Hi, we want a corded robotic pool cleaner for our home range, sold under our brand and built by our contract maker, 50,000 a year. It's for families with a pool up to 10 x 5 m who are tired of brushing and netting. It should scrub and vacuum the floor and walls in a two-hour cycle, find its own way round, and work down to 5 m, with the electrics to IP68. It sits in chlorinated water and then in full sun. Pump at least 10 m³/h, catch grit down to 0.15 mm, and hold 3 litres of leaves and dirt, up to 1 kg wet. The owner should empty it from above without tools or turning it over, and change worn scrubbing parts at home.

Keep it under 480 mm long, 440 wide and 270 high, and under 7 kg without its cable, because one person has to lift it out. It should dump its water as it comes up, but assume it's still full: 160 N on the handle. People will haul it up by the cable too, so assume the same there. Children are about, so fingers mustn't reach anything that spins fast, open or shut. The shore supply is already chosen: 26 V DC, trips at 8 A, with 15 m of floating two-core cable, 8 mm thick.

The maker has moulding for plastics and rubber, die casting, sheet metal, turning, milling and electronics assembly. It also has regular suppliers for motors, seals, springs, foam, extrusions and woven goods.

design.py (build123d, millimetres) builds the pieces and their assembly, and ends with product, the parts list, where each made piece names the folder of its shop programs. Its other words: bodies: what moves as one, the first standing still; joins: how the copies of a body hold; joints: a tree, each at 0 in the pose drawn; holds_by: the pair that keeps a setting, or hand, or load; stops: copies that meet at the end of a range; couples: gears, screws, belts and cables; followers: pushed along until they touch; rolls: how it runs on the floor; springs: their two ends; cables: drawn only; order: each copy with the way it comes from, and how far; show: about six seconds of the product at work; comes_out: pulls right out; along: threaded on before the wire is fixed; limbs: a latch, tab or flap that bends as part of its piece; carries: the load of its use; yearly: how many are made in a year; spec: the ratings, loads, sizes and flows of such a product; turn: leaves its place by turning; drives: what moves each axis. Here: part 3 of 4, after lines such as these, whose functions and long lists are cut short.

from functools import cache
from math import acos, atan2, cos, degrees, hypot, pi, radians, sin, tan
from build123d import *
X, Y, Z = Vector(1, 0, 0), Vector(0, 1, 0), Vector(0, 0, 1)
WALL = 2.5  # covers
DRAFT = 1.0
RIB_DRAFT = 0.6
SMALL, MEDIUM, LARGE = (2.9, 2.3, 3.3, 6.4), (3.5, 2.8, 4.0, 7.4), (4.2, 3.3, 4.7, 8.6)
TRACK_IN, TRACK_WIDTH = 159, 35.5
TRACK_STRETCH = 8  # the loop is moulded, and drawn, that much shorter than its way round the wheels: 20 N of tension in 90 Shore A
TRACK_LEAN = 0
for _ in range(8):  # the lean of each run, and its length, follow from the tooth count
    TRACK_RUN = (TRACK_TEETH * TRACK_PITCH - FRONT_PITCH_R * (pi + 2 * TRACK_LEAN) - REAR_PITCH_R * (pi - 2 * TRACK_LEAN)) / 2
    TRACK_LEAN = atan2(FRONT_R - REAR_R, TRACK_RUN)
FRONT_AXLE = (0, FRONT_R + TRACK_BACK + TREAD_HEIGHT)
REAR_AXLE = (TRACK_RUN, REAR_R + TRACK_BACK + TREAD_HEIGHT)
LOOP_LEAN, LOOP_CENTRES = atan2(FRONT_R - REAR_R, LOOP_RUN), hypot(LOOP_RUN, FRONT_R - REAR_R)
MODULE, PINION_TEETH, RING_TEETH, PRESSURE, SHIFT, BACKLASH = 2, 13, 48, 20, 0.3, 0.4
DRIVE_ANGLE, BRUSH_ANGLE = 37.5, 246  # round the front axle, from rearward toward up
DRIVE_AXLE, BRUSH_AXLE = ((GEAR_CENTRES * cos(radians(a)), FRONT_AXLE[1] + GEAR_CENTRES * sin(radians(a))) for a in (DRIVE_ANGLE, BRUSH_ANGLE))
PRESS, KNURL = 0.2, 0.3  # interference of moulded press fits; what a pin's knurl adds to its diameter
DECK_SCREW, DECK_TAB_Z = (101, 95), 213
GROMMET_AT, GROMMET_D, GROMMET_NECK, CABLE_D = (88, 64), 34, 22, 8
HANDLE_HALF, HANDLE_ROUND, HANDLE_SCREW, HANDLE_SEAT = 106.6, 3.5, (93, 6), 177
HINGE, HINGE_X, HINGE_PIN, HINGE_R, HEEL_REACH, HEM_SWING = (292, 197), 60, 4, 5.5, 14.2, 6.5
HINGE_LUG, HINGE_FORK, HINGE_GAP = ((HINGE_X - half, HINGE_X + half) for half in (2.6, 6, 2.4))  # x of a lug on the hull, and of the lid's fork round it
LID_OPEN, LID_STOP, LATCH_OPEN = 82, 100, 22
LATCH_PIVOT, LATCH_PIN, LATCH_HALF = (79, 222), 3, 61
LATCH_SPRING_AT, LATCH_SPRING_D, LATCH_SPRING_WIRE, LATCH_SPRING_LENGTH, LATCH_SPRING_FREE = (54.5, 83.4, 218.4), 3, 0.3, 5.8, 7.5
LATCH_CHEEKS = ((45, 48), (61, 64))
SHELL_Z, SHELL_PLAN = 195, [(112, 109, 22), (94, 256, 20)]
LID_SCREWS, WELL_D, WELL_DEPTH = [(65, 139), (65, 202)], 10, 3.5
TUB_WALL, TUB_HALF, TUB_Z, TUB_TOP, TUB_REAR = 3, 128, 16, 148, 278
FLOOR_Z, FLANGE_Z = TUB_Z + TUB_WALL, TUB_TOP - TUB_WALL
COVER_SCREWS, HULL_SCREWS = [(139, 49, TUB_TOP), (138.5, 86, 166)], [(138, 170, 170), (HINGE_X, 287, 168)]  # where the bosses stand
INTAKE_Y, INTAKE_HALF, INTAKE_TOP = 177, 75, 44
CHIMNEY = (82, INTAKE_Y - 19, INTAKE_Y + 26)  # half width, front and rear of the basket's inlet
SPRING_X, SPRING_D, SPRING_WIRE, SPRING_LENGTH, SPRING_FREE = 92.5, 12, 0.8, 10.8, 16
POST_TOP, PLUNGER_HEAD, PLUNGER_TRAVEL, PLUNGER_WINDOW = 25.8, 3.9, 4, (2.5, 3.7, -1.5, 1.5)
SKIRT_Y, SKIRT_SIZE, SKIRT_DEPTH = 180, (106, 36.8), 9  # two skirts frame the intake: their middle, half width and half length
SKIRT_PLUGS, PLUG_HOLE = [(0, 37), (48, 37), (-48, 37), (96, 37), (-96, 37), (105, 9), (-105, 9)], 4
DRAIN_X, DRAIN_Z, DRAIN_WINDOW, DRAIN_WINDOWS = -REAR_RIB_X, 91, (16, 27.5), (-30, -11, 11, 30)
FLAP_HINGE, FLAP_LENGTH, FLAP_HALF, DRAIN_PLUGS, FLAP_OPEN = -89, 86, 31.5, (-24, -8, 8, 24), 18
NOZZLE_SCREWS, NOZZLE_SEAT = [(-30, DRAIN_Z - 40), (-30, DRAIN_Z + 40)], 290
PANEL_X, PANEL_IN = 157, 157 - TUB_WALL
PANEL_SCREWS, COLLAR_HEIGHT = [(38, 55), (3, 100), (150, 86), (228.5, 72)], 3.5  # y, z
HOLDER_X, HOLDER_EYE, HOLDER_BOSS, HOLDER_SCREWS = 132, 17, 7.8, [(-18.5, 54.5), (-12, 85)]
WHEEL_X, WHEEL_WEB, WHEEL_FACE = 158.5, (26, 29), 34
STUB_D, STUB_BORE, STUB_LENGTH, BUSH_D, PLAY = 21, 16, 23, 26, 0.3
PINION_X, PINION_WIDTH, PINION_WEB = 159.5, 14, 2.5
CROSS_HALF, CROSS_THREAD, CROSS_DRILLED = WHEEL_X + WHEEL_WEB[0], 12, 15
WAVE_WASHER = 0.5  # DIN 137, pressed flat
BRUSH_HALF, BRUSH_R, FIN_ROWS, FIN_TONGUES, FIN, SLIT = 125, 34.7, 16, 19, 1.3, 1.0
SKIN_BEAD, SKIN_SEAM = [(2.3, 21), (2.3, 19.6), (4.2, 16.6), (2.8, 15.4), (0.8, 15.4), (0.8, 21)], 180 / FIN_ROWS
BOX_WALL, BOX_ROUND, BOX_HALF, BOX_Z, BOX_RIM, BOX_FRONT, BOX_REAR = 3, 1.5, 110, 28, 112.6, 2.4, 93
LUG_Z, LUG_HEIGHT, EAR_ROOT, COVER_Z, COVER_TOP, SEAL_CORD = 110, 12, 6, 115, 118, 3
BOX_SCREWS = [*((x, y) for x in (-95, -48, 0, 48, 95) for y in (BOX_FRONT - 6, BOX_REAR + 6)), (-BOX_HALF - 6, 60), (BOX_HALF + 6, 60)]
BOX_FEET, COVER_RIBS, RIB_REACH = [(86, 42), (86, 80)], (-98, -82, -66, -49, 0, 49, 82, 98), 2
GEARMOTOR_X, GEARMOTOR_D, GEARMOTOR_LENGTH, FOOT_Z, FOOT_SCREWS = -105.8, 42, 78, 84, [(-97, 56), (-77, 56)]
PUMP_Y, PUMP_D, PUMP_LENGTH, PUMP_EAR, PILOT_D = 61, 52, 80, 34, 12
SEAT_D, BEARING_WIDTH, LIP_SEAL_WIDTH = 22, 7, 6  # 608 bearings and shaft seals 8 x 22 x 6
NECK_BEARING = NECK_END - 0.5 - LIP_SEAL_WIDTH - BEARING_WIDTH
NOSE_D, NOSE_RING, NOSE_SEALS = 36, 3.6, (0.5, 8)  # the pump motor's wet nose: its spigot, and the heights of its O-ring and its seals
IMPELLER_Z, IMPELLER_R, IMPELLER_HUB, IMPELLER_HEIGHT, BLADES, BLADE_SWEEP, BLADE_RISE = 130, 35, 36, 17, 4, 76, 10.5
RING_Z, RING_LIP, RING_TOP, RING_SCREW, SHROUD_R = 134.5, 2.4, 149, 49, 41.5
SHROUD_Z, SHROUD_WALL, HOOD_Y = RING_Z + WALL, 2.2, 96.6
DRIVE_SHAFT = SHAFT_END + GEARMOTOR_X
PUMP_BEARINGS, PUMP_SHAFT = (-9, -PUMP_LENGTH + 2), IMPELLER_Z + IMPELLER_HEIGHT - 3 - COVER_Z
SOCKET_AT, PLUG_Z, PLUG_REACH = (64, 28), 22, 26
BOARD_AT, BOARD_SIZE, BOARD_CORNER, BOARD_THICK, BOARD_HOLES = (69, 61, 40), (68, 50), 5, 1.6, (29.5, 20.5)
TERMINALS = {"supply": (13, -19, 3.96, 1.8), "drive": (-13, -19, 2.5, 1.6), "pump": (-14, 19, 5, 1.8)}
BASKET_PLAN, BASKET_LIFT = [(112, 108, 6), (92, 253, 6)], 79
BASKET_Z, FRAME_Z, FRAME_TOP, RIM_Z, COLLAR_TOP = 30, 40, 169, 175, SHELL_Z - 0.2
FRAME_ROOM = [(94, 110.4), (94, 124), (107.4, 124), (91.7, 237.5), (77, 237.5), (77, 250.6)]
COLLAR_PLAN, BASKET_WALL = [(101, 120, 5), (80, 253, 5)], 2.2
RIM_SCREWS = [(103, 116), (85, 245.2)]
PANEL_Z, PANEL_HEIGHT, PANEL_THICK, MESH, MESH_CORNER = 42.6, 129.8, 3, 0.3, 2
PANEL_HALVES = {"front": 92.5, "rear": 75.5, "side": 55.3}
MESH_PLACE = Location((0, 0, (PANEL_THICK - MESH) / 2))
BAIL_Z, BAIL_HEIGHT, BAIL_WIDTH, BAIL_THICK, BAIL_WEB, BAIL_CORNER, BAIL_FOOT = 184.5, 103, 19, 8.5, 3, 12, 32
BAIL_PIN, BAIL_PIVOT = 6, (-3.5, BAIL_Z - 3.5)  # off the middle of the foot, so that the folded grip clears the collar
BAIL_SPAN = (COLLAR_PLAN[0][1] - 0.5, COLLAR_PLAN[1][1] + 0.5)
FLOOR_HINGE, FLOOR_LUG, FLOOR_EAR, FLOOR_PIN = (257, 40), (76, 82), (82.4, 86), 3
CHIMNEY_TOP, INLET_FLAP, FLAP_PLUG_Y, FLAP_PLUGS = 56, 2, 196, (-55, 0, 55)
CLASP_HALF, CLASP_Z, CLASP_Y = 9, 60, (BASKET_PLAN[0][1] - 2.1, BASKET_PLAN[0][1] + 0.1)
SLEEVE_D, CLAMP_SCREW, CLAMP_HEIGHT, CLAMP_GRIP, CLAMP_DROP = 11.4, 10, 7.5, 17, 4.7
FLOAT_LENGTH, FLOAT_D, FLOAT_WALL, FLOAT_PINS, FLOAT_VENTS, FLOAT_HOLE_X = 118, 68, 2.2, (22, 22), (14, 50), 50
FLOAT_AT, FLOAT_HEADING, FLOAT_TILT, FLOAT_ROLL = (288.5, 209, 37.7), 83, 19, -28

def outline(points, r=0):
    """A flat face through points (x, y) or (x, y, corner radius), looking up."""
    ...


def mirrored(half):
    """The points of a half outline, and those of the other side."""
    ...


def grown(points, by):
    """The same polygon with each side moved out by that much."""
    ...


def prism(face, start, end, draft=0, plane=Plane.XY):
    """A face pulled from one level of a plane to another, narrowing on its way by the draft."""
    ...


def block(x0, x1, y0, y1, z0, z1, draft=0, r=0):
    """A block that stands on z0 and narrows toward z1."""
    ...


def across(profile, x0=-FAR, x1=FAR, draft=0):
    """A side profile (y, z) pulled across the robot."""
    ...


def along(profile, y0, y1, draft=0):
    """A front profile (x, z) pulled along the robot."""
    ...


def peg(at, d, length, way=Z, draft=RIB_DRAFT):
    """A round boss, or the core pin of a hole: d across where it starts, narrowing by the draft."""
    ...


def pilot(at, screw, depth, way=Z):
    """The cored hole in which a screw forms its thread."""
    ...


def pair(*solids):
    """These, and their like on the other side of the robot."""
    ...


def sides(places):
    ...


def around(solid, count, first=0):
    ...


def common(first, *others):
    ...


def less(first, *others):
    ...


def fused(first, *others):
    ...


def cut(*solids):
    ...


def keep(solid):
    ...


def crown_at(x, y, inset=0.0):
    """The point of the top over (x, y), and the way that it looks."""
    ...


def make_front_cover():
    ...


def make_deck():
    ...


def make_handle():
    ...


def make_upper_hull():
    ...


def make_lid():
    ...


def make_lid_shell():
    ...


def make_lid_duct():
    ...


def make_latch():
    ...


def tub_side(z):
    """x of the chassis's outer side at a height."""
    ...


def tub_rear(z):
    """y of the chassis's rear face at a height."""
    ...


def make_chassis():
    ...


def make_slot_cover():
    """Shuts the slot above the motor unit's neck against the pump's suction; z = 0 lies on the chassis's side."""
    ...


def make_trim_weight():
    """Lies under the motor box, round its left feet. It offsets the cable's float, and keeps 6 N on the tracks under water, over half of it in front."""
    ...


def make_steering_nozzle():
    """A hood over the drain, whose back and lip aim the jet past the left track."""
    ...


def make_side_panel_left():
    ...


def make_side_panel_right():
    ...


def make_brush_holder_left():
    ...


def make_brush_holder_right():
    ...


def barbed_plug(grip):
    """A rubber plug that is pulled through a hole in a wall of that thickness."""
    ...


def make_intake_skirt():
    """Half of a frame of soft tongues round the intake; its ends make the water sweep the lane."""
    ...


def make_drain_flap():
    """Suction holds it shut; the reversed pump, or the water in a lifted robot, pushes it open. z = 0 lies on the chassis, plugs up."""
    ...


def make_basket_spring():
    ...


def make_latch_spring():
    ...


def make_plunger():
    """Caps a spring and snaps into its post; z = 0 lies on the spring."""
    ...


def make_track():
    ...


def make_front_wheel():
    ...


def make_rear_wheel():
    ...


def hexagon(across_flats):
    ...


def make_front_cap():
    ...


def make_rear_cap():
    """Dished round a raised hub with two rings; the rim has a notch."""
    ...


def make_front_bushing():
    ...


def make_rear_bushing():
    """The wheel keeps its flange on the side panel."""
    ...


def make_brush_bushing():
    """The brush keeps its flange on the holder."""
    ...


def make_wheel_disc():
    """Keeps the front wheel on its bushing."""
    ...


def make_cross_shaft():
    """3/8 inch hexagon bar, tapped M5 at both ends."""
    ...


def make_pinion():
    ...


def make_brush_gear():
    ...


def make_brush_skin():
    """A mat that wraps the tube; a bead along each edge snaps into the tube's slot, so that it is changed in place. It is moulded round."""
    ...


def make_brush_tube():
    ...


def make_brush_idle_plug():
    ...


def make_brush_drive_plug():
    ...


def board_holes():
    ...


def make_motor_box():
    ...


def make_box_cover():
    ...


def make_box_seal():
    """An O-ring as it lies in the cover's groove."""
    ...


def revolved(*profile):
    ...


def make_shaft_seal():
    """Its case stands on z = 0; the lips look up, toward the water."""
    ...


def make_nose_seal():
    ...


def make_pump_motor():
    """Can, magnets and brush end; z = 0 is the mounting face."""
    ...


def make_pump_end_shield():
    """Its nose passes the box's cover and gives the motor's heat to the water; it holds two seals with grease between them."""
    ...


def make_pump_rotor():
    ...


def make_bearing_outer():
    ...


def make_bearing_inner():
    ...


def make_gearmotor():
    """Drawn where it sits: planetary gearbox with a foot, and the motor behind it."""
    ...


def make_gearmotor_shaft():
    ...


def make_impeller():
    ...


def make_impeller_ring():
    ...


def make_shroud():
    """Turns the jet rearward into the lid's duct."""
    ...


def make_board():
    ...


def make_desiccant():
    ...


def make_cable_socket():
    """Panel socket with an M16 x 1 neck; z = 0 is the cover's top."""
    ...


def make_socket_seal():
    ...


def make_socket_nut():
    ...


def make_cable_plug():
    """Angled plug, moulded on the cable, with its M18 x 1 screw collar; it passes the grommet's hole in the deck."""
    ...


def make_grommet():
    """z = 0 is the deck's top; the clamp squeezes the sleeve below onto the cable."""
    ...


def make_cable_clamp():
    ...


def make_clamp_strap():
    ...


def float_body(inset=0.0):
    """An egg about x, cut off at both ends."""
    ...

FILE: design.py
def float_half(inset):
    return common(float_body(inset), block(-70, 70, -40, 40, 0, 40))


def float_vents():
    """Slots across the joint."""
    return pair(*[block(x - 0.9, x + 0.9, j * 12, j * 38, -1, 5.5, DRAFT) for x in FLOAT_VENTS for j in (1, -1)])


def make_float_shell():
    """Ribbed pins on one side press into the sockets of the other half, and the ends pinch the cable."""
    x, y = FLOAT_PINS
    with BuildPart() as shell:
        add(float_half(0))
        cut(float_body(FLOAT_WALL))
        add([common(peg((i * x, j * y, 0), d, 30, Z, -DRAFT), float_body(FLOAT_WALL / 2)) for i in (1, -1) for j, d in ((1, 3.8), (-1, 6))])
        pin = fused(peg((0, 0, 0), 3.02, 6, -Z, DRAFT), *around(block(1, 1.5 + KNURL / 2, -0.3, 0.3, 0, -5, DRAFT), 4))
        add(pair(pin.moved(Location((x, y)))))
        cut(*pair(peg((x, -y, 0), 3, 17, Z, DRAFT)))
        cut(peg((-70, 0, 0), CABLE_D - 0.5, 140, X, 0), *pair(peg((FLOAT_LENGTH / 2 + 0.5, 0, 0), 12.5, 1.2, -X, 45)))
        cut(*float_vents(), *pair(block(FLOAT_HOLE_X - 1.5, FLOAT_HOLE_X + 1.5, -2.5, 2.5, 8, 30)))
    return shell.part


def make_float_core():
    with BuildPart() as core:
        add(float_half(FLOAT_WALL + 0.2))
        cut(*[block(i * FLOAT_PINS[0] - 4.2, i * FLOAT_PINS[0] + 4.2, j * (FLOAT_PINS[1] - 4), j * 40, -1, 40, -DRAFT) for i in (1, -1) for j in (1, -1)])
        cut(peg((-70, 0, 0), CABLE_D, 140, X, 0))
    return core.part


# ---------------------------------------------------------------- basket

def basket_plan(by=0.0):
    return outline(grown(mirrored(BASKET_PLAN), by))


def frame_room():
    """What the frame's core takes out: the inside, the groove for the panels and the opening below."""
    room = prism(outline(mirrored(FRAME_ROOM)), FRAME_TOP + 0.01, PANEL_Z - 0.1, RIB_DRAFT)
    inside = mirrored([(104, 115), (85.5, 246)])
    opening = mirrored([(90, 117), (90, 127), (100.2, 127), (84.9, 235), (74, 235), (74, 244)])
    lip = less(prism(outline(inside), PANEL_Z - 1, PANEL_Z + 4, DRAFT), prism(outline(grown(inside, -1.7)), PANEL_Z - 2, PANEL_Z + 5, -DRAFT))
    return fused(less(room, lip), prism(outline(opening), PANEL_Z + 1, FRAME_Z - 1, DRAFT))


def post_cups():
    return [less(peg((x, y, FRAME_TOP + 0.01), 11, 11, -Z, DRAFT), peg((x, y, FRAME_TOP + 1), 6, 13, -Z, -DRAFT)) for x, y in sides(RIM_SCREWS)]

def make_basket_frame():
    front, rear = BASKET_PLAN[0][1] + 0.4, BASKET_PLAN[1][1] - 0.4
    low, high = FRAME_Z + 10.5, FRAME_TOP - 7
    with BuildPart() as frame:
        add(prism(basket_plan(-0.4), FRAME_Z, FRAME_TOP))
        cut(frame_room())
        cut(along(mirrored([(14, 72, 2), (14, low), (89.5, low, 2), (89.5, high, 2)]), front - 1, front + 4.5))
        cut(along(mirrored([(72.5, low, 2), (72.5, high, 2)]), rear - 4.5, rear + 1))
        side = across([(130, low, 2), (231.5, low, 2), (231.5, high, 2), (130, high, 2)], 0, 130)
        cut(*pair(less(side, prism(basket_plan(-4.8), 30, 180))))
        # The corner posts are channels, open to the sides
        for y0, y1, x in ((front + 3.2, 121.8, 96.4), (239.7, rear - 3.2, 79.4)):
            cut(*pair(across([(y0, FRAME_Z + 4), (y1, FRAME_Z + 4), (y1, FRAME_TOP - 13.5), (y0, FRAME_TOP - 13.5)], x, 120, -DRAFT)))
        cut(*pair(along([(95, low, 1), (105, low, 1), (105, FRAME_TOP - 15, 1), (95, FRAME_TOP - 15, 1)], front - 0.1, front + 1.1, DRAFT)))
        cut(*post_cups(), *[pilot((x, y, FRAME_TOP), SMALL, 11, -Z) for x, y in sides(RIM_SCREWS)])
        # Barb for the clasp, and lugs for the floor's hinge
        add(across([(front + 0.5, CLASP_Z), (front - 1.6, CLASP_Z), (front - 1.6, CLASP_Z - 1), (front + 0.5, CLASP_Z - 5.5)], -4.5, 4.5))
        y, z = FLOOR_HINGE
        add(pair(across([(rear - 1, z + 6.5), (y + 3.5, z + 3.5, 3), (y + 3.5, z - 3.5, 3.4), (y - 3.5, z - 3.5, 3.4), (y - 3.5, z), (rear - 1, z)], *FLOOR_LUG)))
        cut(*pair(peg((FLOOR_LUG[0] - 1, y, z), FLOOR_PIN + 0.05, 9, X, 0)))
    return frame.part


def panel_windows(kind):
    half, low, high = PANEL_HALVES[kind] - 7, 8, PANEL_HEIGHT - 14
    middle = (low + high) / 2
    with BuildSketch() as windows:
        with Locations((0, middle)):
            RectangleRounded(2 * half, high - low, 2)
            Rectangle(3.4, PANEL_HEIGHT, mode=Mode.SUBTRACT)
            Rectangle(2 * half + 2, 3.4, mode=Mode.SUBTRACT)
            if kind == "front":
                for way in (1, -1):
                    Rectangle(300, 3, rotation=way * degrees(atan2(high - middle, half)), mode=Mode.SUBTRACT)
                Circle(10, mode=Mode.SUBTRACT)
        if kind != "side":
            # Lobes, each with the holes of three pins that hold the mesh in the mould
            with Locations([Location((side * x, y), turn if side > 0 else 180 - turn) for x, y, turn in ((0.55 * half, high + 3, 270), (half + 3, high - 17, 180)) for side in (1, -1)]):
                Circle(10, mode=Mode.SUBTRACT)
                with PolarLocations(6.8, 3, -40, 120):
                    Circle(0.6)
        if kind == "front":
            Rectangle(38, 70, mode=Mode.SUBTRACT)
    return windows.sketch


def mesh_sheet(kind):
    with BuildPart() as mesh:
        with BuildSketch(), Locations((0, PANEL_HEIGHT / 2 - 3)):
            RectangleRounded(2 * PANEL_HALVES[kind] - 6, PANEL_HEIGHT - 14, MESH_CORNER)
        extrude(amount=MESH)
    return mesh.part


def filter_panel(kind):
    """A frame with ribs, moulded onto its mesh; z looks out of the basket."""
    half = PANEL_HALVES[kind]
    with BuildPart() as panel:
        add(block(-half, half, 0, PANEL_HEIGHT, 0, PANEL_THICK, 0, 1.5))
        if kind == "rear":
            add(block(-22, 22, PANEL_HEIGHT - 6, PANEL_HEIGHT + 8, 0, PANEL_THICK, 0, 4))
        if kind == "front":  # a ledge shuts the rim's notch from below
            add(block(-BAIL_WIDTH / 2 - 4, BAIL_WIDTH / 2 + 4, PANEL_HEIGHT - 2.2, PANEL_HEIGHT, 0, -9, RIB_DRAFT))
        extrude(panel_windows(kind), PANEL_THICK, Z, mode=Mode.SUBTRACT)
        cut(mesh_sheet(kind).moved(MESH_PLACE))
    return panel.part


def make_front_panel():
    return filter_panel("front")


def make_rear_panel():
    return filter_panel("rear")


def make_end_panel():
    return filter_panel("side")


def make_front_mesh():
    return mesh_sheet("front")


def make_rear_mesh():
    return mesh_sheet("rear")


def make_end_mesh():
    return mesh_sheet("side")


def panel_place(kind, side=1):
    """Each panel leans on its wall of the frame."""
    a, b = {"front": ((-1, FRAME_ROOM[0][1]), (1, FRAME_ROOM[0][1])), "rear": ((1, FRAME_ROOM[5][1]), (-1, FRAME_ROOM[5][1])),
            "side": [(side * x, y) for x, y in FRAME_ROOM[2:4]][::side]}[kind]
    way, lean = (Vector(*b) - Vector(*a)).normalized(), tan(radians(RIB_DRAFT))
    out = way.cross(Z)
    foot = (Vector(*a) + Vector(*b)) / 2 + Z * PANEL_Z - out * (PANEL_THICK + 0.05 + (FRAME_TOP - PANEL_Z) * lean)
    return Plane(foot, way, out - Z * lean).location


def make_basket_rim():
    plate = RIM_Z - WALL
    with BuildPart() as rim:
        add(prism(basket_plan(), FRAME_TOP, RIM_Z, DRAFT))
        cut(prism(basket_plan(-2.1), FRAME_TOP, plate, DRAFT))
        add([peg((x, y, plate + 0.1), 9.6, plate + 0.1 - FRAME_TOP, -Z) for x, y in sides(RIM_SCREWS)])
        collar = mirrored(COLLAR_PLAN)
        add(prism(outline(grown(collar, -0.15)), RIM_Z - 0.1, COLLAR_TOP, RIB_DRAFT))
        cut(prism(outline(grown(collar, -BASKET_WALL - 0.1)), FRAME_TOP - 1, COLLAR_TOP + 1, -RIB_DRAFT))
        # Ribs that keep the panels' upper edges; the rear panel's reach over it from the collar
        add([block(x - 15, x + 15, 113.7, 115.4, plate + 0.1, FRAME_TOP - 1.5, DRAFT) for x in (-55, 55)])
        add(pair(prism(outline([(102.4, 135), (89.6, 228), (87.9, 228), (100.7, 135)]), plate + 0.1, FRAME_TOP - 1.5, DRAFT)))
        hook = across([(251.5, plate), (247.3, plate), (247.2, 167.5), (244.6, 167.5), (244.8, 175), (251.5, 180)])
        add(pair(fused(*[common(hook, block(71.3, 73.5, 240, 255, RIM_Z - WALL / 2, z, DRAFT)) for z in (165, 192)])))
        for x, y, reach in ((95.2, 142, 7), (82.5, 222, 14)):
            gusset = along([(x + 1, plate), (x - reach, plate), (x - reach + 0.4, 184, 3), (x - reach / 3, 191, 2), (x + 1, 191)], y - 2, y + 2)
            add(pair(common(gusset, block(60, 110, y - 1.1, y + 1.1, plate, 192, DRAFT))))
        cut(*[s for x, y in sides(RIM_SCREWS) for s in (peg((x, y, RIM_Z + 0.01), 6.1, 2.81, -Z), peg((x, y, FRAME_TOP - 1), SMALL[2], 6, draft=0))])
        # The handle's pivots, the notch under its foot, and the lug that stops it upright; forced further, the leg rides up the lug's ramp
        cut(block(0.4 - BAIL_WIDTH / 2, BAIL_WIDTH / 2 - 0.4, 100, BAIL_SPAN[0], FRAME_TOP - 1, RIM_Z + 1, -DRAFT))
        cut(peg((BAIL_PIVOT[0], 100, BAIL_PIVOT[1]), BAIL_PIN + 0.3, 170, Y, 0))
        x, y = BAIL_WIDTH / 2, BAIL_SPAN[0]
        cut(along([(-x - 11, RIM_Z + 0.1), (-x - 11, RIM_Z), (-x + 1, RIM_Z - 1), (-x + 1, RIM_Z + 0.1)], y - 8, y - 2))
        add(prism(outline([(x - 0.9, y + 1.5), (x + 1.2, y - 2.5), (x + 3.2, y - 2.5), (x + 3.2, y + 1.5)]), RIM_Z - 0.1, 191, RIB_DRAFT))
    return rim.part


def bail_arch(by, foot):
    """The handle's side profile, that far outside its inner face."""
    (front, rear), top, r = BAIL_SPAN, BAIL_Z + BAIL_HEIGHT - BAIL_THICK + by, BAIL_CORNER - BAIL_THICK + by
    return [(front - by, foot), (rear + by, foot), (rear + by, top, r), (front - by, top, r)]


def bail_groove(x, run):
    """Up the front leg and round the corner."""
    y, top, deep = BAIL_SPAN[0] - BAIL_THICK, BAIL_Z + BAIL_HEIGHT, BAIL_THICK - BAIL_WEB
    section = outline([(x - 1.4, y - 0.5), (x + 1.4, y - 0.5), (x + 1.2, y + deep), (x - 1.2, y + deep)]).moved(Location((0, 0, BAIL_Z + BAIL_FOOT)))
    with BuildLine() as path:
        FilletPolyline((x, y, BAIL_Z + BAIL_FOOT), (x, y, top), (x, y + run, top), radius=BAIL_CORNER)
    return Solid.sweep(section, path.wire())


def make_basket_handle():
    (front, rear), (x, z), top, half = BAIL_SPAN, BAIL_PIVOT, BAIL_Z + BAIL_HEIGHT, BAIL_WIDTH / 2
    middle = Plane.XZ.offset(-(front + rear) / 2)
    grooves = [bail_groove(*place) for place in ((-5.4, 33.6), (0, 30.4), (5.4, 30))]
    with BuildPart() as handle:
        add(across(bail_arch(BAIL_THICK, 170), -half, half))
        cut(*[across(bail_arch(0, 160), x, end, -DRAFT) for end in (12, -12)])
        keep(along([(-half - 0.01, 310), (-half - 0.01, BAIL_Z - half + 0.05, half), (half + 0.01, BAIL_Z - half + 0.05, half), (half + 0.01, 310)], 100, 270))
        # Each foot has a pin, and pockets from both sides; the legs are grooved, and the grip is a honeycomb
        pin = peg((x, front - 1, z), BAIL_PIN, 3.6, Y, 0)
        add([pin, pin.mirror(middle)])
        y = front - BAIL_THICK / 2
        pockets = [across([(y - 1.6, low), (y + 1.6, low), (y + 1.6, low + 10), (y - 1.6, low + 10)], x + way * 1.3, way * 12, -DRAFT)
                   for low in (BAIL_Z - 5, BAIL_Z + 7, BAIL_Z + 19) for way in (1, -1)]
        y, step = front - BAIL_THICK, BAIL_Z + BAIL_FOOT
        plate = along(mirrored([(half - 2, BAIL_Z + 2 - half, half - 2.1), (half - 2, step - 2), (2.5, step - 2), (2.5, step - 0.6)]), y - 0.1, y + 0.5)
        cut(*pockets, *grooves, plate, *[room.mirror(middle) for room in [*pockets, *grooves, plate]])
        cells = [(3.2 if k % 2 else -3.2, (front + rear) / 2 + 3.7 * k) for k in range(-11, 12)]
        cut(*[prism(hexagon(5.8), top + 0.5, top - BAIL_THICK + BAIL_WEB, DRAFT).moved(Location(cell)) for cell in cells])
    return handle.part


def chimney(inset=0.0):
    half, front, rear = CHIMNEY
    return block(inset - half, half - inset, front + inset, rear - inset, BASKET_Z + 1 - inset, CHIMNEY_TOP - inset, DRAFT, 4 - inset)


def make_basket_floor():
    with BuildPart() as floor:
        add(prism(basket_plan(), FRAME_Z, BASKET_Z, DRAFT))
        cut(prism(basket_plan(-BASKET_WALL), FRAME_Z, BASKET_Z + BASKET_WALL, DRAFT))
        add(chimney())
        cut(chimney(BASKET_WALL))
        cut(block(-INTAKE_HALF, INTAKE_HALF, INTAKE_Y - 14, INTAKE_Y + 13, CHIMNEY_TOP - 4, CHIMNEY_TOP + 1, 0, 3))
        cut(*[peg((x, FLAP_PLUG_Y, CHIMNEY_TOP - 4), PLUG_HOLE, 5, draft=0) for x in FLAP_PLUGS])
        # Clasp, and ears for the hinge
        add(block(-CLASP_HALF, CLASP_HALF, *CLASP_Y, FRAME_Z, CLASP_Z + 6, RIB_DRAFT))
        add(block(-CLASP_HALF, CLASP_HALF, CLASP_Y[0], CLASP_Y[1] + 1, FRAME_Z, BASKET_Z + 2, RIB_DRAFT))
        cut(block(-5, 5, CLASP_Y[0] - 1, CLASP_Y[1] + 1, CLASP_Z - 7, CLASP_Z + 0.1))
        y, z = FLOOR_HINGE
        add(pair(across([(y - 5.5, z - 8), (y + 3.8, z - 5, 3), (y + 3.8, z + 3.8, 3.7), (y - 3.8, z + 3.8, 3.7), (y - 3.8, z - 0.1), (y - 5.5, z - 0.1)],
                        *FLOOR_EAR)))
        cut(*pair(peg((FLOOR_EAR[0] - 1, y, z), FLOOR_PIN + 0.25, 7, X, 0)))
    return floor.part


def make_inlet_flap():
    """Lifts with the flow and keeps the debris in when the pump stops; z = 0 lies on the chimney, plugs up."""
    with BuildPart() as flap:
        add(block(-79, 79, -5, FLAP_PLUG_Y - INTAKE_Y + 17.5, 0, -INLET_FLAP, 0, 3))
        with Locations([(x, 0) for x in FLAP_PLUGS]):
            add(barbed_plug(BASKET_WALL))
    return flap.part


# ---------------------------------------------------------------- standard parts

def screw(d, length, head, height):
    """A pan-head screw with a cross recess."""
    with BuildPart() as piece:
        add(revolved((0, -length), (0.2 * d, -length), (d / 2, -length + 0.6 * d), (d / 2, 0), (head / 2, 0), (head / 2, 0.58 * height), (0.33 * head, height),
                     (0, height)))
        for turn in (0, 90):
            with Locations(Location((0, 0, height), (0, 0, turn))):
                Box(0.56 * head, 0.22 * d, height, mode=Mode.SUBTRACT)
    return piece.part


def wave_washer(bore, d):
    """Keeps a screw in a turning shaft tight when the hub under it creeps."""
    return revolved((bore / 2, 0), (d / 2, 0), (d / 2, WAVE_WASHER), (bore / 2, WAVE_WASHER))


def knurled_pin(d, length):
    """The last 3 mm carry a straight knurl, drawn plain at its outer diameter."""
    r, crest = d / 2, (d + KNURL) / 2
    return revolved((0, 0), (0.8 * r, 0), (r, 0.2 * r), (r, length - 3), (crest, length - 2.5), (crest, length), (0, length))


# ---------------------------------------------------------------- places

def at(point, way=Z, x_way=None):
    """A piece's origin at a point, with its z along way."""
    return Plane(point, x_dir=x_way, z_dir=way).location


def on_axle(side, x, axle, turn=0.0):
    """On an axle, looking outward on that side; turn runs from rearward toward up."""
    return at((side * x, *axle), X * side, Y.rotate(Axis.X, turn))


def in_mesh(angle):
    """How far a pinion at that angle round the front axle is turned, so that its teeth enter the ring's gaps."""
    return angle + (WHEEL_TURN - angle) * RING_TEETH / PINION_TEETH


BOTH = (1, -1)  # left, right
WHEEL_TURN = -degrees(TRACK_LEAN)
DRIVE_TURN, BRUSH_TURN = in_mesh(DRIVE_ANGLE), in_mesh(BRUSH_ANGLE) + 5 * 360 / PINION_TEETH + 180
LID = Pos(0, *HINGE) * Rot(-LID_OPEN, 0, 0) * Pos(0, -HINGE[0], -HINGE[1])
BASKET = Pos(0, 0, BASKET_LIFT)
PUMP = Pos(0, PUMP_Y, COVER_Z)
SOCKET = Pos(*SOCKET_AT, COVER_TOP)
GROMMET_TOP, CABLE_UP = crown_at(*GROMMET_AT)
GROMMET = at(GROMMET_TOP, CABLE_UP, X.cross(CABLE_UP))
CLAMP = GROMMET * Pos(0, 0, -CLAMP_DROP - CLAMP_GRIP / 2)
FLOAT = Pos(FLOAT_AT) * Rot(0, 0, FLOAT_HEADING) * Rot(0, FLOAT_TILT, 0) * Rot(FLOAT_ROLL, 0, 0)

if __name__ == "__main__":
    small_screw, short_screw = screw(2.9, 13, 5.5, 2.4), screw(2.9, 9.5, 5.5, 2.4)
    medium_screw, medium_long_screw = screw(3.5, 13, 6.6, 2.9), screw(3.5, 16, 6.6, 2.9)
    large_screw, large_long_screw = screw(4.2, 13, 8, 3.5), screw(4.2, 16, 8, 3.5)
    shaft_screw, axle_screw = screw(4, 10, 8, 3.1), screw(5, 12, 9.5, 3.7)
    shaft_washer, axle_washer = wave_washer(4.3, 9), wave_washer(5.3, 10)
    track, front_wheel, rear_wheel, shaft_seal = make_track(), make_front_wheel(), make_rear_wheel(), make_shaft_seal()
    end_panel, end_mesh, float_shell, float_core = make_end_panel(), make_end_mesh(), make_float_shell(), make_float_core()
    assembly = Compound(children=[
        make_chassis(),  # Chassis-1
        at((FLAP_HINGE, tub_rear(DRAIN_Z), DRAIN_Z), -Y.rotate(Axis.X, -DRAFT), X) * make_drain_flap(),  # Drain flap-1
        make_steering_nozzle(),  # Steering nozzle-1
        *[at((x, NOZZLE_SEAT + WALL, z), Y) * medium_screw for x, z in NOZZLE_SCREWS],  # Nozzle screw
        Pos(BOX_FEET[0][0], (BOX_FEET[0][1] + BOX_FEET[1][1]) / 2, FLOOR_Z) * make_trim_weight(),  # Trim weight-1
        *[Pos(0, SKIRT_Y, TUB_Z) * Rot(0, 0, turn) * make_intake_skirt() for turn in (0, 180)],  # Intake skirt
        *[Pos(s * SPRING_X, INTAKE_Y, FLOOR_Z) * make_basket_spring() for s in BOTH],  # Basket spring
        *[Pos(s * SPRING_X, INTAKE_Y, FLOOR_Z + SPRING_LENGTH) * make_plunger() for s in BOTH],  # Plunger
        make_motor_box(),  # Motor box-1
        make_box_cover(),  # Box cover-1
        make_box_seal(),  # Box seal-1
        *[at((x, y, COVER_TOP)) * medium_long_screw for x, y in BOX_SCREWS],  # Box screw
        *[at((x, y, TUB_Z), -Z) * large_screw for x, y in sides(BOX_FEET)],  # Motor unit screw
        make_gearmotor(),  # Gearmotor-1
        on_axle(-1, -GEARMOTOR_X, DRIVE_AXLE, DRIVE_TURN) * make_gearmotor_shaft(),  # Gearmotor shaft-1
        *[at((x, y, FOOT_Z + 4)) * large_screw for x, y in FOOT_SCREWS],  # Gearmotor screw
        on_axle(-1, NECK_BEARING, DRIVE_AXLE) * make_bearing_outer(),  # Drive bearing outer ring-1
        on_axle(-1, NECK_BEARING, DRIVE_AXLE) * make_bearing_inner(),  # Drive bearing inner ring-1
        on_axle(-1, NECK_BEARING + BEARING_WIDTH, DRIVE_AXLE) * shaft_seal,  # Shaft seal-1
        PUMP * Pos(0, 0, NOSE_SEALS[0]) * shaft_seal,  # Shaft seal-2
        PUMP * Pos(0, 0, NOSE_SEALS[1]) * shaft_seal,  # Shaft seal-3
        PUMP * Pos(0, 0, NOSE_RING) * make_nose_seal(),  # Nose seal-1
        PUMP * make_pump_motor(),  # Pump motor-1
        PUMP * make_pump_end_shield(),  # Pump end shield-1
        PUMP * make_pump_rotor(),  # Pump rotor-1
        *[PUMP * Pos(0, 0, z) * make_bearing_outer() for z in PUMP_BEARINGS],  # Pump bearing outer ring
        *[PUMP * Pos(0, 0, z) * make_bearing_inner() for z in PUMP_BEARINGS],  # Pump bearing inner ring
        *[at((s * PUMP_EAR, PUMP_Y, COVER_Z - 3), -Z) * medium_screw for s in BOTH],  # Pump screw
        Pos(BOARD_AT) * make_board(),  # Control board-1
        *[at((x, y, BOARD_AT[2] + BOARD_THICK)) * short_screw for x, y in board_holes()],  # Board screw
        Pos(-54, 76, BOX_Z + BOX_WALL) * make_desiccant(),  # Desiccant bag-1
        SOCKET * make_cable_socket(),  # Cable socket-1
        SOCKET * Pos(0, 0, 0.75) * make_socket_seal(),  # Socket seal-1
        SOCKET * Pos(0, 0, -BOX_WALL - 4) * make_socket_nut(),  # Socket nut-1
        SOCKET * make_cable_plug(),  # Cable plug-1
        Pos(0, PUMP_Y, IMPELLER_Z) * make_impeller(),  # Impeller-1
        at((0, PUMP_Y, IMPELLER_Z + IMPELLER_HEIGHT)) * shaft_washer,  # Impeller washer-1
        at((0, PUMP_Y, IMPELLER_Z + IMPELLER_HEIGHT + WAVE_WASHER)) * shaft_screw,  # Impeller screw-1
        make_impeller_ring(),  # Impeller ring-1
        make_shroud(),  # Shroud-1
        *[at((s * RING_SCREW, PUMP_Y, SHROUD_Z + WALL)) * medium_long_screw for s in BOTH],  # Shroud screw
        at((-tub_side(DRIVE_AXLE[1]), *DRIVE_AXLE), X.rotate(Axis.Y, -DRAFT), Y) * make_slot_cover(),  # Slot cover-1
        make_upper_hull(),  # Upper hull-1
        *[at((x, y, z - TUB_WALL), -Z) * large_screw for x, y, z in sides(HULL_SCREWS)],  # Hull screw
        make_front_cover(),  # Front cover-1
        *[at((x, y, z - TUB_WALL), -Z) * large_screw for x, y, z in sides(COVER_SCREWS)],  # Cover screw
        make_handle(),  # Handle-1
        *[at((x, y, HANDLE_SEAT - WALL), -Z) * medium_screw for x, y in sides([HANDLE_SCREW])],  # Handle screw
        make_deck(),  # Deck-1
        *[at((x, y, DECK_TAB_Z + WALL)) * medium_screw for x, y in sides([DECK_SCREW])],  # Deck screw
        GROMMET * make_grommet(),  # Grommet-1
        CLAMP * at((0, 0, 0), -Y, X) * make_cable_clamp(),  # Cable clamp-1
        CLAMP * at((0, 0, 0), Y, X) * make_clamp_strap(),  # Clamp strap-1
        *[CLAMP * at((s * CLAMP_SCREW, 3, 0), Y) * short_screw for s in BOTH],  # Clamp screw
        *[FLOAT * Rot(turn, 0, 0) * float_shell for turn in (0, 180)],  # Float shell
        *[FLOAT * Rot(turn, 0, 0) * float_core for turn in (0, 180)],  # Float core
        on_axle(-1, 0, BRUSH_AXLE, BRUSH_TURN) * make_brush_tube(),  # Brush tube-1
        on_axle(-1, 0, BRUSH_AXLE, BRUSH_TURN) * Rot(0, 0, -SKIN_SEAM) * make_brush_skin(),  # Brush skin-1
        on_axle(1, BRUSH_HALF, BRUSH_AXLE, BRUSH_TURN) * make_brush_idle_plug(),  # Brush idle plug-1
        on_axle(-1, BRUSH_HALF, BRUSH_AXLE, BRUSH_TURN) * make_brush_drive_plug(),  # Brush drive plug-1
        *[on_axle(s, HOLDER_X, BRUSH_AXLE) * make_brush_bushing() for s in BOTH],  # Brush bushing
        make_brush_holder_left(),  # Left brush holder-1
        make_brush_holder_right(),  # Right brush holder-1
        make_side_panel_left(),  # Left side panel-1
        make_side_panel_right(),  # Right side panel-1
        *[on_axle(s, PANEL_X, place) * large_long_screw for s in BOTH for place in HOLDER_SCREWS],  # Holder screw
        *[on_axle(s, PANEL_X, place) * large_long_screw for s in BOTH for place in PANEL_SCREWS],  # Panel screw
        on_axle(-1, PINION_X, DRIVE_AXLE, DRIVE_TURN) * make_pinion(),  # Drive pinion-1
        on_axle(-1, PINION_X + PINION_WIDTH, DRIVE_AXLE) * shaft_washer,  # Pinion washer-1
        on_axle(-1, PINION_X + PINION_WIDTH + WAVE_WASHER, DRIVE_AXLE) * shaft_screw,  # Pinion screw-1
        on_axle(-1, PINION_X, BRUSH_AXLE, BRUSH_TURN - 180) * make_brush_gear(),  # Brush gear-1
        on_axle(-1, PINION_X + PINION_WIDTH, BRUSH_AXLE) * medium_screw,  # Brush gear screw-1
        *[on_axle(s, PANEL_X + 1.2, FRONT_AXLE, 90) * make_front_bushing() for s in BOTH],  # Front bushing
        *[at((s * PANEL_X, *REAR_AXLE), -X * s) * make_rear_bushing() for s in BOTH],  # Rear bushing
        on_axle(1, 0, REAR_AXLE, WHEEL_TURN) * make_cross_shaft(),  # Cross shaft-1
        *[on_axle(s, WHEEL_X, FRONT_AXLE, WHEEL_TURN) * front_wheel for s in BOTH],  # Front wheel
        *[on_axle(s, WHEEL_X, REAR_AXLE, WHEEL_TURN) * rear_wheel for s in BOTH],  # Rear wheel
        *[on_axle(s, TRACK_IN, (TRACK_STRETCH / 4, FRONT_AXLE[1]), -degrees(LOOP_LEAN)) * track for s in BOTH],  # Track
        *[on_axle(s, PANEL_X + STUB_LENGTH, FRONT_AXLE) * make_wheel_disc() for s in BOTH],  # Wheel disc
        *[on_axle(s, PANEL_X + STUB_LENGTH + WALL, FRONT_AXLE) * large_long_screw for s in BOTH],  # Wheel screw
        *[on_axle(s, WHEEL_X + WHEEL_WEB[1], REAR_AXLE) * axle_washer for s in BOTH],  # Axle washer
        *[on_axle(s, WHEEL_X + WHEEL_WEB[1] + WAVE_WASHER, REAR_AXLE) * axle_screw for s in BOTH],  # Axle screw
        *[on_axle(s, WHEEL_X, FRONT_AXLE) * make_front_cap() for s in BOTH],  # Front cap
        *[on_axle(s, WHEEL_X, REAR_AXLE) * make_rear_cap() for s in BOTH],  # Rear cap
        LID * make_lid(),  # Lid-1
        LID * make_lid_shell(),  # Lid inner shell-1
        LID * make_lid_duct(),  # Lid duct-1
        *[LID * at((x, y, SHELL_Z + WELL_DEPTH), -Z) * large_long_screw for x, y in sides(LID_SCREWS)],  # Lid screw
        LID * make_latch(),  # Latch-1
        *[LID * Pos(foot) * make_latch_spring() for foot in sides([LATCH_SPRING_AT])],  # Latch spring
        *[LID * on_axle(s, LATCH_CHEEKS[1][1] - 20, LATCH_PIVOT) * knurled_pin(LATCH_PIN, 20) for s in BOTH],  # Latch pin
        *[on_axle(s, HINGE_FORK[0], HINGE) * knurled_pin(HINGE_PIN, 12) for s in BOTH],  # Hinge pin
        BASKET * make_basket_frame(),  # Basket frame-1
        BASKET * panel_place("front") * make_front_panel(),  # Front filter panel-1
        BASKET * panel_place("front") * MESH_PLACE * make_front_mesh(),  # Front mesh-1
        BASKET * panel_place("rear") * make_rear_panel(),  # Rear filter panel-1
        BASKET * panel_place("rear") * MESH_PLACE * make_rear_mesh(),  # Rear mesh-1
        *[BASKET * panel_place("side", s) * end_panel for s in BOTH],  # End filter panel
        *[BASKET * panel_place("side", s) * MESH_PLACE * end_mesh for s in BOTH],  # End mesh
        BASKET * make_basket_rim(),  # Basket rim-1
        *[BASKET * at((x, y, RIM_Z - 2.8)) * small_screw for x, y in sides(RIM_SCREWS)],  # Rim screw
        BASKET * make_basket_handle(),  # Basket handle-1
        BASKET * make_basket_floor(),  # Basket floor-1
        BASKET * at((0, FLAP_PLUG_Y, CHIMNEY_TOP), -Z, X) * make_inlet_flap(),  # Inlet flap-1
        *[BASKET * at((s * FLOOR_EAR[1], *FLOOR_HINGE), -X * s) * knurled_pin(FLOOR_PIN, 10) for s in BOTH],  # Floor pin
    ])


# ---------------------------------------------------------------- product

GREY, SLATE, BLUE, WHITE, PALE, BLACK = "#69696c plastic", "#4b515e plastic", "#14a0e0 plastic", "#f2f1f2 plastic", "#dcdcde plastic", "#1c1c1e plastic"
STAINLESS = "stainless steel 316"
PUMP_UNIT = "pump motor 24 V DC 80 W 2800 rpm, brushed, suppressed, with thermal cut-out, 52 mm can, wet end shield, on two 608 bearings"
DRIVE_UNIT = "gear motor 24 V DC 20 W 110 rpm, brushed, suppressed, 42 mm, foot mounted"


def made(folder, material, finish, **more):
    return {"folder": folder, "material": material, "finish": finish, **more}


def stainless(size):
    return {"bought": size, "material": STAINLESS, "finish": "stainless steel"}


def thread(male, d, pitch, start, end):
    return {"male": male, "d": d, "pitch": pitch, "from": [0, 0, start], "to": [0, 0, end]}


def copies(name, count, first=1):
    return [f"{name}-{k}" for k in range(first, first + count)]


def put(names, way, travel, **more):
    return {"put": [names] if isinstance(names, str) else names, "from": list(way), "travel": travel, **more}


def moved(place, *point):
    return list((place * Pos(*point)).position)


def hinge(name, on, point, axis, **more):
    return {"name": name, "type": "hinge", "on": on, "moves": name, "at": list(point), "axis": list(axis), **more}


def wire(d, finish, *points):
    return {"d": d, "finish": finish, "through": [["frame", list(p), list(Vector(way).normalized())] for p, way in points]}


def side_steps(side, hand, k):
    """A side panel gets its brush holder and its bushings, and then goes onto the chassis's bosses."""
    group = f"{hand.lower()} side"
    return [{"group": group, "steps": [{"put": [f"{hand} side panel-1"]}, put(f"{hand} brush holder-1", -X * side, 30), put(copies("Holder screw", 2, 2 * k - 1), X * side, 25),
                                       put(f"Brush bushing-{k}", -X * side, 25), put([f"Front bushing-{k}", f"Rear bushing-{k}"], X * side, 40)]},
            put(f"@{group}", X * side, 70), put(copies("Panel screw", 4, 4 * k - 3), X * side, 25)]

def track_steps(side, k):
    """A track is stretched over its two wheels, and goes on with them."""
    group = f"track {k}"
    return [{"group": group, "steps": [{"put": [f"Track-{k}"]}, put([f"Front wheel-{k}", f"Rear wheel-{k}"], X * side, 60)]}, put(f"@{group}", X * side, 70),
            put([f"Wheel disc-{k}", f"Axle washer-{k}"], X * side, 25), put([f"Wheel screw-{k}", f"Axle screw-{k}"], X * side, 30),
            put([f"Front cap-{k}", f"Rear cap-{k}"], X * side, 15)]


def panel_steps(kind, k):
    """A filter panel is moulded round its mesh, and slides down into the frame."""
    group = f"{kind} panel {k}"
    return [{"group": group, "steps": [{"put": [f"{kind} mesh-{k}"]}, put(f"{kind} filter panel-{k}", Z, 140)]}, put(f"@{group}", Z, 140)]


LID_DOWN = (-Z).rotate(Axis.X, -LID_OPEN)
CLAMP_WAY, FLOAT_WAY, FLOAT_UP = GROMMET.y_axis.direction, FLOAT.x_axis.direction, FLOAT.z_axis.direction


def lead(finish, terminal, pole, *points):
    """One wire from a pin of one of the board's plugs."""
    x, y, pitch, d = TERMINALS[terminal]
    return wire(d, finish, *[(moved(Pos(BOARD_AT), x + pole * pitch / 2, y, BOARD_THICK + rise), Z) for rise in (0, 18)], *points)


PLUNGERS = (("left plunger", 1, SPRING_X), ("right plunger", 2, -SPRING_X))
POLES = ((-1, "red plastic"), (1, "black plastic"))

product = {
    "name": "Robotic pool cleaner",
    "yearly": 50000,
    # The PP and acetal that the sun reaches are UV-stabilised grades, named here by their base resin
    "pieces": {
        "Chassis": made("chassis", "PP", SLATE),
        "Left side panel": made("side_panel_left", "PP", SLATE),
        "Right side panel": made("side_panel_right", "PP", SLATE),
        "Left brush holder": made("brush_holder_left", "PP", SLATE),
        "Right brush holder": made("brush_holder_right", "PP", SLATE),
        "Upper hull": made("upper_hull", "ASA", GREY),
        "Front cover": made("front_cover", "ASA", GREY),
        "Deck": made("deck", "ASA", GREY),
        "Handle": made("handle", "ASA", BLUE),
        "Lid": made("lid", "ASA", GREY),
        "Lid inner shell": made("lid_shell", "ASA", GREY),
        "Lid duct": made("lid_duct", "ASA", BLUE),
        "Latch": made("latch", "ASA", BLUE),
        "Track": made("track", "TPU", "#e4e4e4 plastic"),
        "Front wheel": made("front_wheel", "acetal (POM)", BLUE),
        "Rear wheel": made("rear_wheel", "acetal (POM)", BLUE),
        "Front cap": made("front_cap", "ASA", BLUE),
        "Rear cap": made("rear_cap", "ASA", BLUE),
        "Front bushing": made("front_bushing", "HDPE", WHITE),
        "Rear bushing": made("rear_bushing", "HDPE", WHITE),
        "Brush bushing": made("brush_bushing", "acetal (POM)", WHITE),
        "Wheel disc": made("wheel_disc", "acetal (POM)", WHITE),
        "Cross shaft": made("cross_shaft", STAINLESS, "stainless steel",
                            threads=[thread(False, 5, 0.8, s * CROSS_HALF, s * (CROSS_HALF - CROSS_THREAD)) for s in BOTH]),
        "Drive pinion": made("pinion", "acetal (POM)", WHITE),
        "Brush gear": made("brush_gear", "acetal (POM)", WHITE),
        "Brush skin": made("brush_skin", "TPE", PALE),
        "Brush tube": made("brush_tube", "PVC", "grey plastic"),
        "Brush idle plug": made("brush_idle_plug", "PP-GF30", SLATE),
        "Brush drive plug": made("brush_drive_plug", "PP-GF30", SLATE),
        "Drain flap": made("drain_flap", "rubber EPDM", "black rubber"),
        "Steering nozzle": made("steering_nozzle", "PP", SLATE),
        "Trim weight": made("trim_weight", STAINLESS, "stainless steel"),
        "Slot cover": made("slot_cover", "rubber EPDM", "black rubber"),
        "Intake skirt": made("intake_skirt", "TPE", PALE),
        "Latch spring": made("latch_spring", "stainless steel 304", "stainless steel"),
        "Basket spring": made("basket_spring", "stainless steel 304", "stainless steel"),
        "Plunger": made("plunger", "acetal (POM)", WHITE),
        "Motor box": made("motor_box", "PP-GF30", BLACK),
        "Box cover": made("box_cover", "PP-GF30", BLACK),
        "Impeller": made("impeller", "PP-GF30", BLACK),
        "Impeller ring": made("impeller_ring", "PP", BLACK),
        "Shroud": made("shroud", "PP", BLACK),
        "Control board": made("board", "FR4", "green plastic"),
        "Grommet": made("grommet", "rubber EPDM", "black rubber"),
        "Cable clamp": made("cable_clamp", "PP", BLACK),
        "Clamp strap": made("clamp_strap", "PP", BLACK),
        "Float shell": made("float_shell", "PP", "#1259ad plastic"),
        "Float core": made("float_core", "foam", "white plastic"),
        "Basket frame": made("basket_frame", "PP", BLACK),
        "Front filter panel": made("front_panel", "PP", BLACK),
        "Rear filter panel": made("rear_panel", "PP", BLACK),
        "End filter panel": made("end_panel", "PP", BLACK),
        "Front mesh": made("front_mesh", "fabric", "#d2d4dc plastic"),
        "Rear mesh": made("rear_mesh", "fabric", "#d2d4dc plastic"),
        "End mesh": made("end_mesh", "fabric", "#d2d4dc plastic"),
        "Basket rim": made("basket_rim", "PP", WHITE),
        "Basket handle": made("basket_handle", "PP", WHITE),
        "Basket floor": made("basket_floor", "PP", WHITE),
        "Inlet flap": made("inlet_flap", "rubber EPDM", "black rubber"),
        # Both motors are ordered with their long 316 shafts, hard-chromed and polished for the seals, with flats and tapped ends.
        "Gearmotor": {"bought": DRIVE_UNIT, "material": "steel", "finish": "zinc steel", "grams": 500},
        "Gearmotor shaft": {"bought": DRIVE_UNIT, "material": STAINLESS, "finish": "stainless steel", "grams": 40,
                            "threads": [thread(False, 4, 0.7, DRIVE_SHAFT, DRIVE_SHAFT - 10)]},
        "Pump motor": {"bought": PUMP_UNIT, "material": "steel", "finish": "blackened steel", "grams": 390},
        "Pump end shield": {"bought": PUMP_UNIT, "material": "aluminium 6061-T6", "finish": "dark grey paint", "grams": 65},
        "Pump rotor": {"bought": PUMP_UNIT, "material": STAINLESS, "finish": "stainless steel", "grams": 290,
                       "threads": [thread(False, 4, 0.7, PUMP_SHAFT, PUMP_SHAFT - 10)]},
        "Pump bearing outer ring": {"bought": PUMP_UNIT, "material": "steel", "finish": "steel", "grams": 8},
        "Pump bearing inner ring": {"bought": PUMP_UNIT, "material": "steel", "finish": "steel", "grams": 4},
        **{name: {"bought": "BEARING 608", "material": "steel", "finish": "steel"} for name in ("Drive bearing outer ring", "Drive bearing inner ring")},
        "Shaft seal": {"bought": "twin-lip pressure shaft seal 8 x 22 x 6 FKM, 3 bar at 3000 rpm", "material": "rubber FKM", "finish": "black rubber", "grams": 4},
        "Nose seal": {"bought": "ORING 32x2", "material": "rubber EPDM", "finish": "black rubber"},
        "Box seal": {"bought": "O-ring 187 x 3 EPDM", "material": "rubber EPDM", "finish": "black rubber", "grams": 5},
        "Socket seal": {"bought": "ORING 17x2", "material": "rubber EPDM", "finish": "black rubber"},
        "Cable socket": {"bought": "IP68 panel socket M16, 2 poles, 60 V 10 A", "material": "PA6-GF30", "finish": BLACK, "grams": 12,
                         "threads": [thread(True, 16, 1, -2, -11), thread(True, 18, 1, 4, 13)]},
        "Socket nut": {"bought": "lock nut M16 x 1", "material": "PA6-GF30", "finish": BLACK, "grams": 1, "threads": [thread(False, 16, 1, 0, 4)]},
        "Cable plug": {"bought": "IP68 angled plug with screw collar, 2 poles, 60 V 10 A, on 15 m of floating cable", "material": "PA6-GF30", "finish": BLACK,
                       "grams": 18, "threads": [thread(False, 18, 1, 4, 13)]},
        "Desiccant bag": {"bought": "silica gel bag 10 g", "material": "card", "finish": "#c9a56a paint", "grams": 10},
        **{name: stainless("TAPPING 2.9x9.5") for name in ("Board screw", "Clamp screw")},
        "Rim screw": stainless("TAPPING 2.9x13"),
        **{name: stainless("TAPPING 3.5x13") for name in ("Pump screw", "Handle screw", "Deck screw", "Brush gear screw", "Nozzle screw")},
        **{name: stainless("TAPPING 3.5x16") for name in ("Box screw", "Shroud screw")},
        **{name: stainless("TAPPING 4.2x13") for name in ("Motor unit screw", "Gearmotor screw", "Hull screw", "Cover screw")},
        **{name: stainless("TAPPING 4.2x16") for name in ("Holder screw", "Panel screw", "Wheel screw", "Lid screw")},
        **{name: stainless("ISO7045 M4x10") for name in ("Impeller screw", "Pinion screw")},
        "Axle screw": stainless("ISO7045 M5x12"),
        "Axle washer": stainless("DIN137 M5"),
        **{name: stainless("DIN137 M4") for name in ("Impeller washer", "Pinion washer")},
        "Hinge pin": stainless("knurled pin 4 x 12"),
        "Latch pin": stainless("knurled pin 3 x 20"),
        "Floor pin": stainless("knurled pin 3 x 10"),
    },
    "bodies": {
        "frame": ["Chassis-1"],
        "right front wheel": ["Front wheel-2", "Front cap-2"],
        "left front wheel": ["Front wheel-1", "Front cap-1"],
        "rear axle": ["Cross shaft-1", *copies("Rear wheel", 2), *copies("Rear cap", 2), *copies("Axle washer", 2), *copies("Axle screw", 2)],
        "drive pinion": ["Gearmotor shaft-1", "Drive bearing inner ring-1", "Drive pinion-1", "Pinion washer-1", "Pinion screw-1"],
        "brush": ["Brush tube-1", "Brush skin-1", "Brush idle plug-1", "Brush drive plug-1", "Brush gear-1", "Brush gear screw-1"],
        "impeller": ["Pump rotor-1", *copies("Pump bearing inner ring", 2), "Impeller-1", "Impeller washer-1", "Impeller screw-1"],
        "lid": ["Lid-1", "Lid inner shell-1", "Lid duct-1", *copies("Lid screw", 4), *copies("Latch spring", 2), *copies("Latch pin", 2), *copies("Hinge pin", 2)],
        "latch": ["Latch-1"],
        "basket": ["Basket frame-1", "Front filter panel-1", "Front mesh-1", "Rear filter panel-1", "Rear mesh-1", *copies("End filter panel", 2),
                   *copies("End mesh", 2),
                   "Basket rim-1", *copies("Rim screw", 4), *copies("Floor pin", 2)],
        "basket handle": ["Basket handle-1"],
        "basket floor": ["Basket floor-1", "Inlet flap-1"],
        **{name: [f"Plunger-{k}"] for name, k, _ in PLUNGERS},
    },
    "joins": [
        *[[name, "Chassis-1", "snap"] for name in ("Drain flap-1", "Slot cover-1", *copies("Intake skirt", 2))],
        *[[name, "Motor box-1", "press"] for name in ("Drive bearing outer ring-1", "Shaft seal-1")],
        *[[name, "Pump end shield-1", "press"] for name in copies("Shaft seal", 2, 2)],
        ["Desiccant bag-1", "Motor box-1", "rests"],
        ["Grommet-1", "Deck-1", "snap"],
        *[[name, "Grommet-1", "clamp"] for name in ("Cable clamp-1", "Clamp strap-1")],
        ["Basket handle-1", "Basket rim-1", "snap"],
        ["Float shell-1", "Float shell-2", "press"],
        *[[name, "Brush tube-1", "press"] for name in ("Brush skin-1", "Brush idle plug-1", "Brush drive plug-1")],
        *[join for k, hand in ((1, "Left"), (2, "Right")) for join in (
            [f"Brush bushing-{k}", f"{hand} brush holder-1", "press"], [f"Rear bushing-{k}", f"{hand} side panel-1", "press"],
            [f"Front cap-{k}", f"Front wheel-{k}", "snap"], [f"Rear cap-{k}", f"Rear wheel-{k}", "snap"],
            [f"Hinge pin-{k}", "Lid-1", "press"], [f"Latch pin-{k}", "Lid-1", "press"], [f"Floor pin-{k}", "Basket frame-1", "press"],
            [f"End filter panel-{k}", f"End mesh-{k}", "overmould"])],
        ["Front filter panel-1", "Front mesh-1", "overmould"], ["Rear filter panel-1", "Rear mesh-1", "overmould"],
        ["Inlet flap-1", "Basket floor-1", "snap"],
        *[[name, "Chassis-1", "snap"] for name in copies("Plunger", 2)],
    ],
    "joints": [
        hinge("right front wheel", "frame", (-WHEEL_X - 14, *FRONT_AXLE), X),
        hinge("left front wheel", "frame", (WHEEL_X + 14, *FRONT_AXLE), X),
        hinge("rear axle", "frame", (0, *REAR_AXLE), X),
        hinge("drive pinion", "frame", (-PINION_X, *DRIVE_AXLE), X),
        hinge("brush", "frame", (0, *BRUSH_AXLE), X),
        hinge("impeller", "frame", (0, PUMP_Y, IMPELLER_Z), Z),
        {"name": "basket", "type": "slide", "on": "frame", "moves": "basket", "at": [0, INTAKE_Y, BASKET_Z + BASKET_LIFT], "axis": list(Z),
         "range": [-BASKET_LIFT, 250], "comes_out": True, "holds_by": "posed"},
        *[{"name": name, "type": "slide", "on": "frame", "moves": name, "at": [x, INTAKE_Y, POST_TOP], "axis": list(Z),
           "range": [-PLUNGER_TRAVEL, 0]} for name, _, x in PLUNGERS],
        hinge("basket handle", "basket", (BAIL_PIVOT[0], INTAKE_Y, BAIL_PIVOT[1] + BASKET_LIFT), -Y, range=[0, 90], holds_by="hand"),
        hinge("basket floor", "basket", (0, FLOOR_HINGE[0], FLOOR_HINGE[1] + BASKET_LIFT), X, range=[0, 95], holds_by=["Basket floor-1", "Basket frame-1"],
              after={"basket": 250, "lid": LID_STOP - LID_OPEN, "clasp": 6}),
        hinge("lid", "frame", (0, *HINGE), -X, range=[-LID_OPEN, LID_STOP - LID_OPEN], holds_by="posed",
              after={"basket handle": 90, "basket": -BASKET_LIFT, "latch": LATCH_OPEN}),
        hinge("latch", "lid", moved(LID, 0, *LATCH_PIVOT), -X, range=[0, LATCH_OPEN]),
    ],
    "limbs": [{"name": "clasp", "of": "Basket floor-1", "box": [[-CLASP_HALF - 1, CLASP_Y[0] - 1, FRAME_Z + 0.5], [CLASP_HALF + 1, CLASP_Y[1] + 1, CLASP_Z + 7]],
               "at": [0, CLASP_Y[1], FRAME_Z + 0.5 + BASKET_LIFT], "axis": list(X), "range": [0, 6]},
              {"name": "drain flap", "of": "Drain flap-1", "box": [[5, -FLAP_HALF - 1, -3], [FLAP_LENGTH + 1, FLAP_HALF + 1, 1]],
               "at": [FLAP_HINGE + 5, tub_rear(DRAIN_Z), DRAIN_Z], "axis": list(Z.rotate(Axis.X, -DRAFT)), "range": [0, FLAP_OPEN]}],
    "stops": [
        {"joint": "basket", "at": -BASKET_LIFT, "between": ["Basket floor-1", "Chassis-1"]},
        {"joint": "lid", "at": LID_STOP - LID_OPEN, "between": ["Lid-1", "Upper hull-1"]},
        {"joint": "latch", "at": 0, "between": ["Latch-1", "Lid-1"]},
        {"joint": "basket handle", "at": 0, "between": ["Basket handle-1", "Basket rim-1"]},
        {"joint": "basket handle", "at": 90, "between": ["Basket handle-1", "Basket rim-1"]},
    ],
    "springs": [
        *[{"copy": f"Basket spring-{k}", "from": ["frame", [x, INTAKE_Y, FLOOR_Z]], "to": [name, [x, INTAKE_Y, FLOOR_Z + SPRING_LENGTH]]} for name, k, x in PLUNGERS],
        *[{"copy": f"Latch spring-{k}", "from": ["lid", moved(LID, x, y, z)], "to": ["latch", moved(LID, x, y, z + LATCH_SPRING_LENGTH)]}
          for k, (x, y, z) in enumerate(sides([LATCH_SPRING_AT]), 1)],
    ],
    "followers": [{"joint": name, "between": [f"Plunger-{k}", "Basket floor-1"], "toward": 1} for name, k, _ in PLUNGERS],
    "couples": [
        {"follows": "drive pinion", "drive": "right front wheel", "ratio": RING_TEETH / PINION_TEETH, "between": ["Drive pinion-1", "Front wheel-2"]},
        {"follows": "brush", "drive": "right front wheel", "ratio": RING_TEETH / PINION_TEETH, "between": ["Brush gear-1", "Front wheel-2"]},
        {"follows": "rear axle", "drive": "right front wheel", "between": ["Rear wheel-2", "Front wheel-2"], "belt": "Track-2"},
        {"follows": "left front wheel", "drive": "rear axle", "between": ["Front wheel-1", "Rear wheel-1"], "belt": "Track-1"},
    ],
    # One gearmotor drives both tracks and the brush. To turn, the pump runs backward and blows through the steering nozzle, until the gyro reads the new heading.
    # Peaks are those of the current limits
    "drives": [
        {"joint": "right front wheel", "by": ["Gearmotor-1", "Gearmotor shaft-1"], "rated": 4, "peak": 8.5, "speed": 180},
        {"joint": "impeller", "by": ["Pump motor-1", "Pump rotor-1"], "rated": 0.22, "peak": 0.35, "speed": 16800},
    ],
    # It rolls on its two tracks, which lie between these wheels and the floor
    "rolls": {"along": list(-Y), "wheels": [["right front wheel", "Front wheel-2"], ["left front wheel", "Front wheel-1"],
                                            ["rear axle", "Rear wheel-1", "Rear wheel-2"]], "driven_by": "right front wheel"},
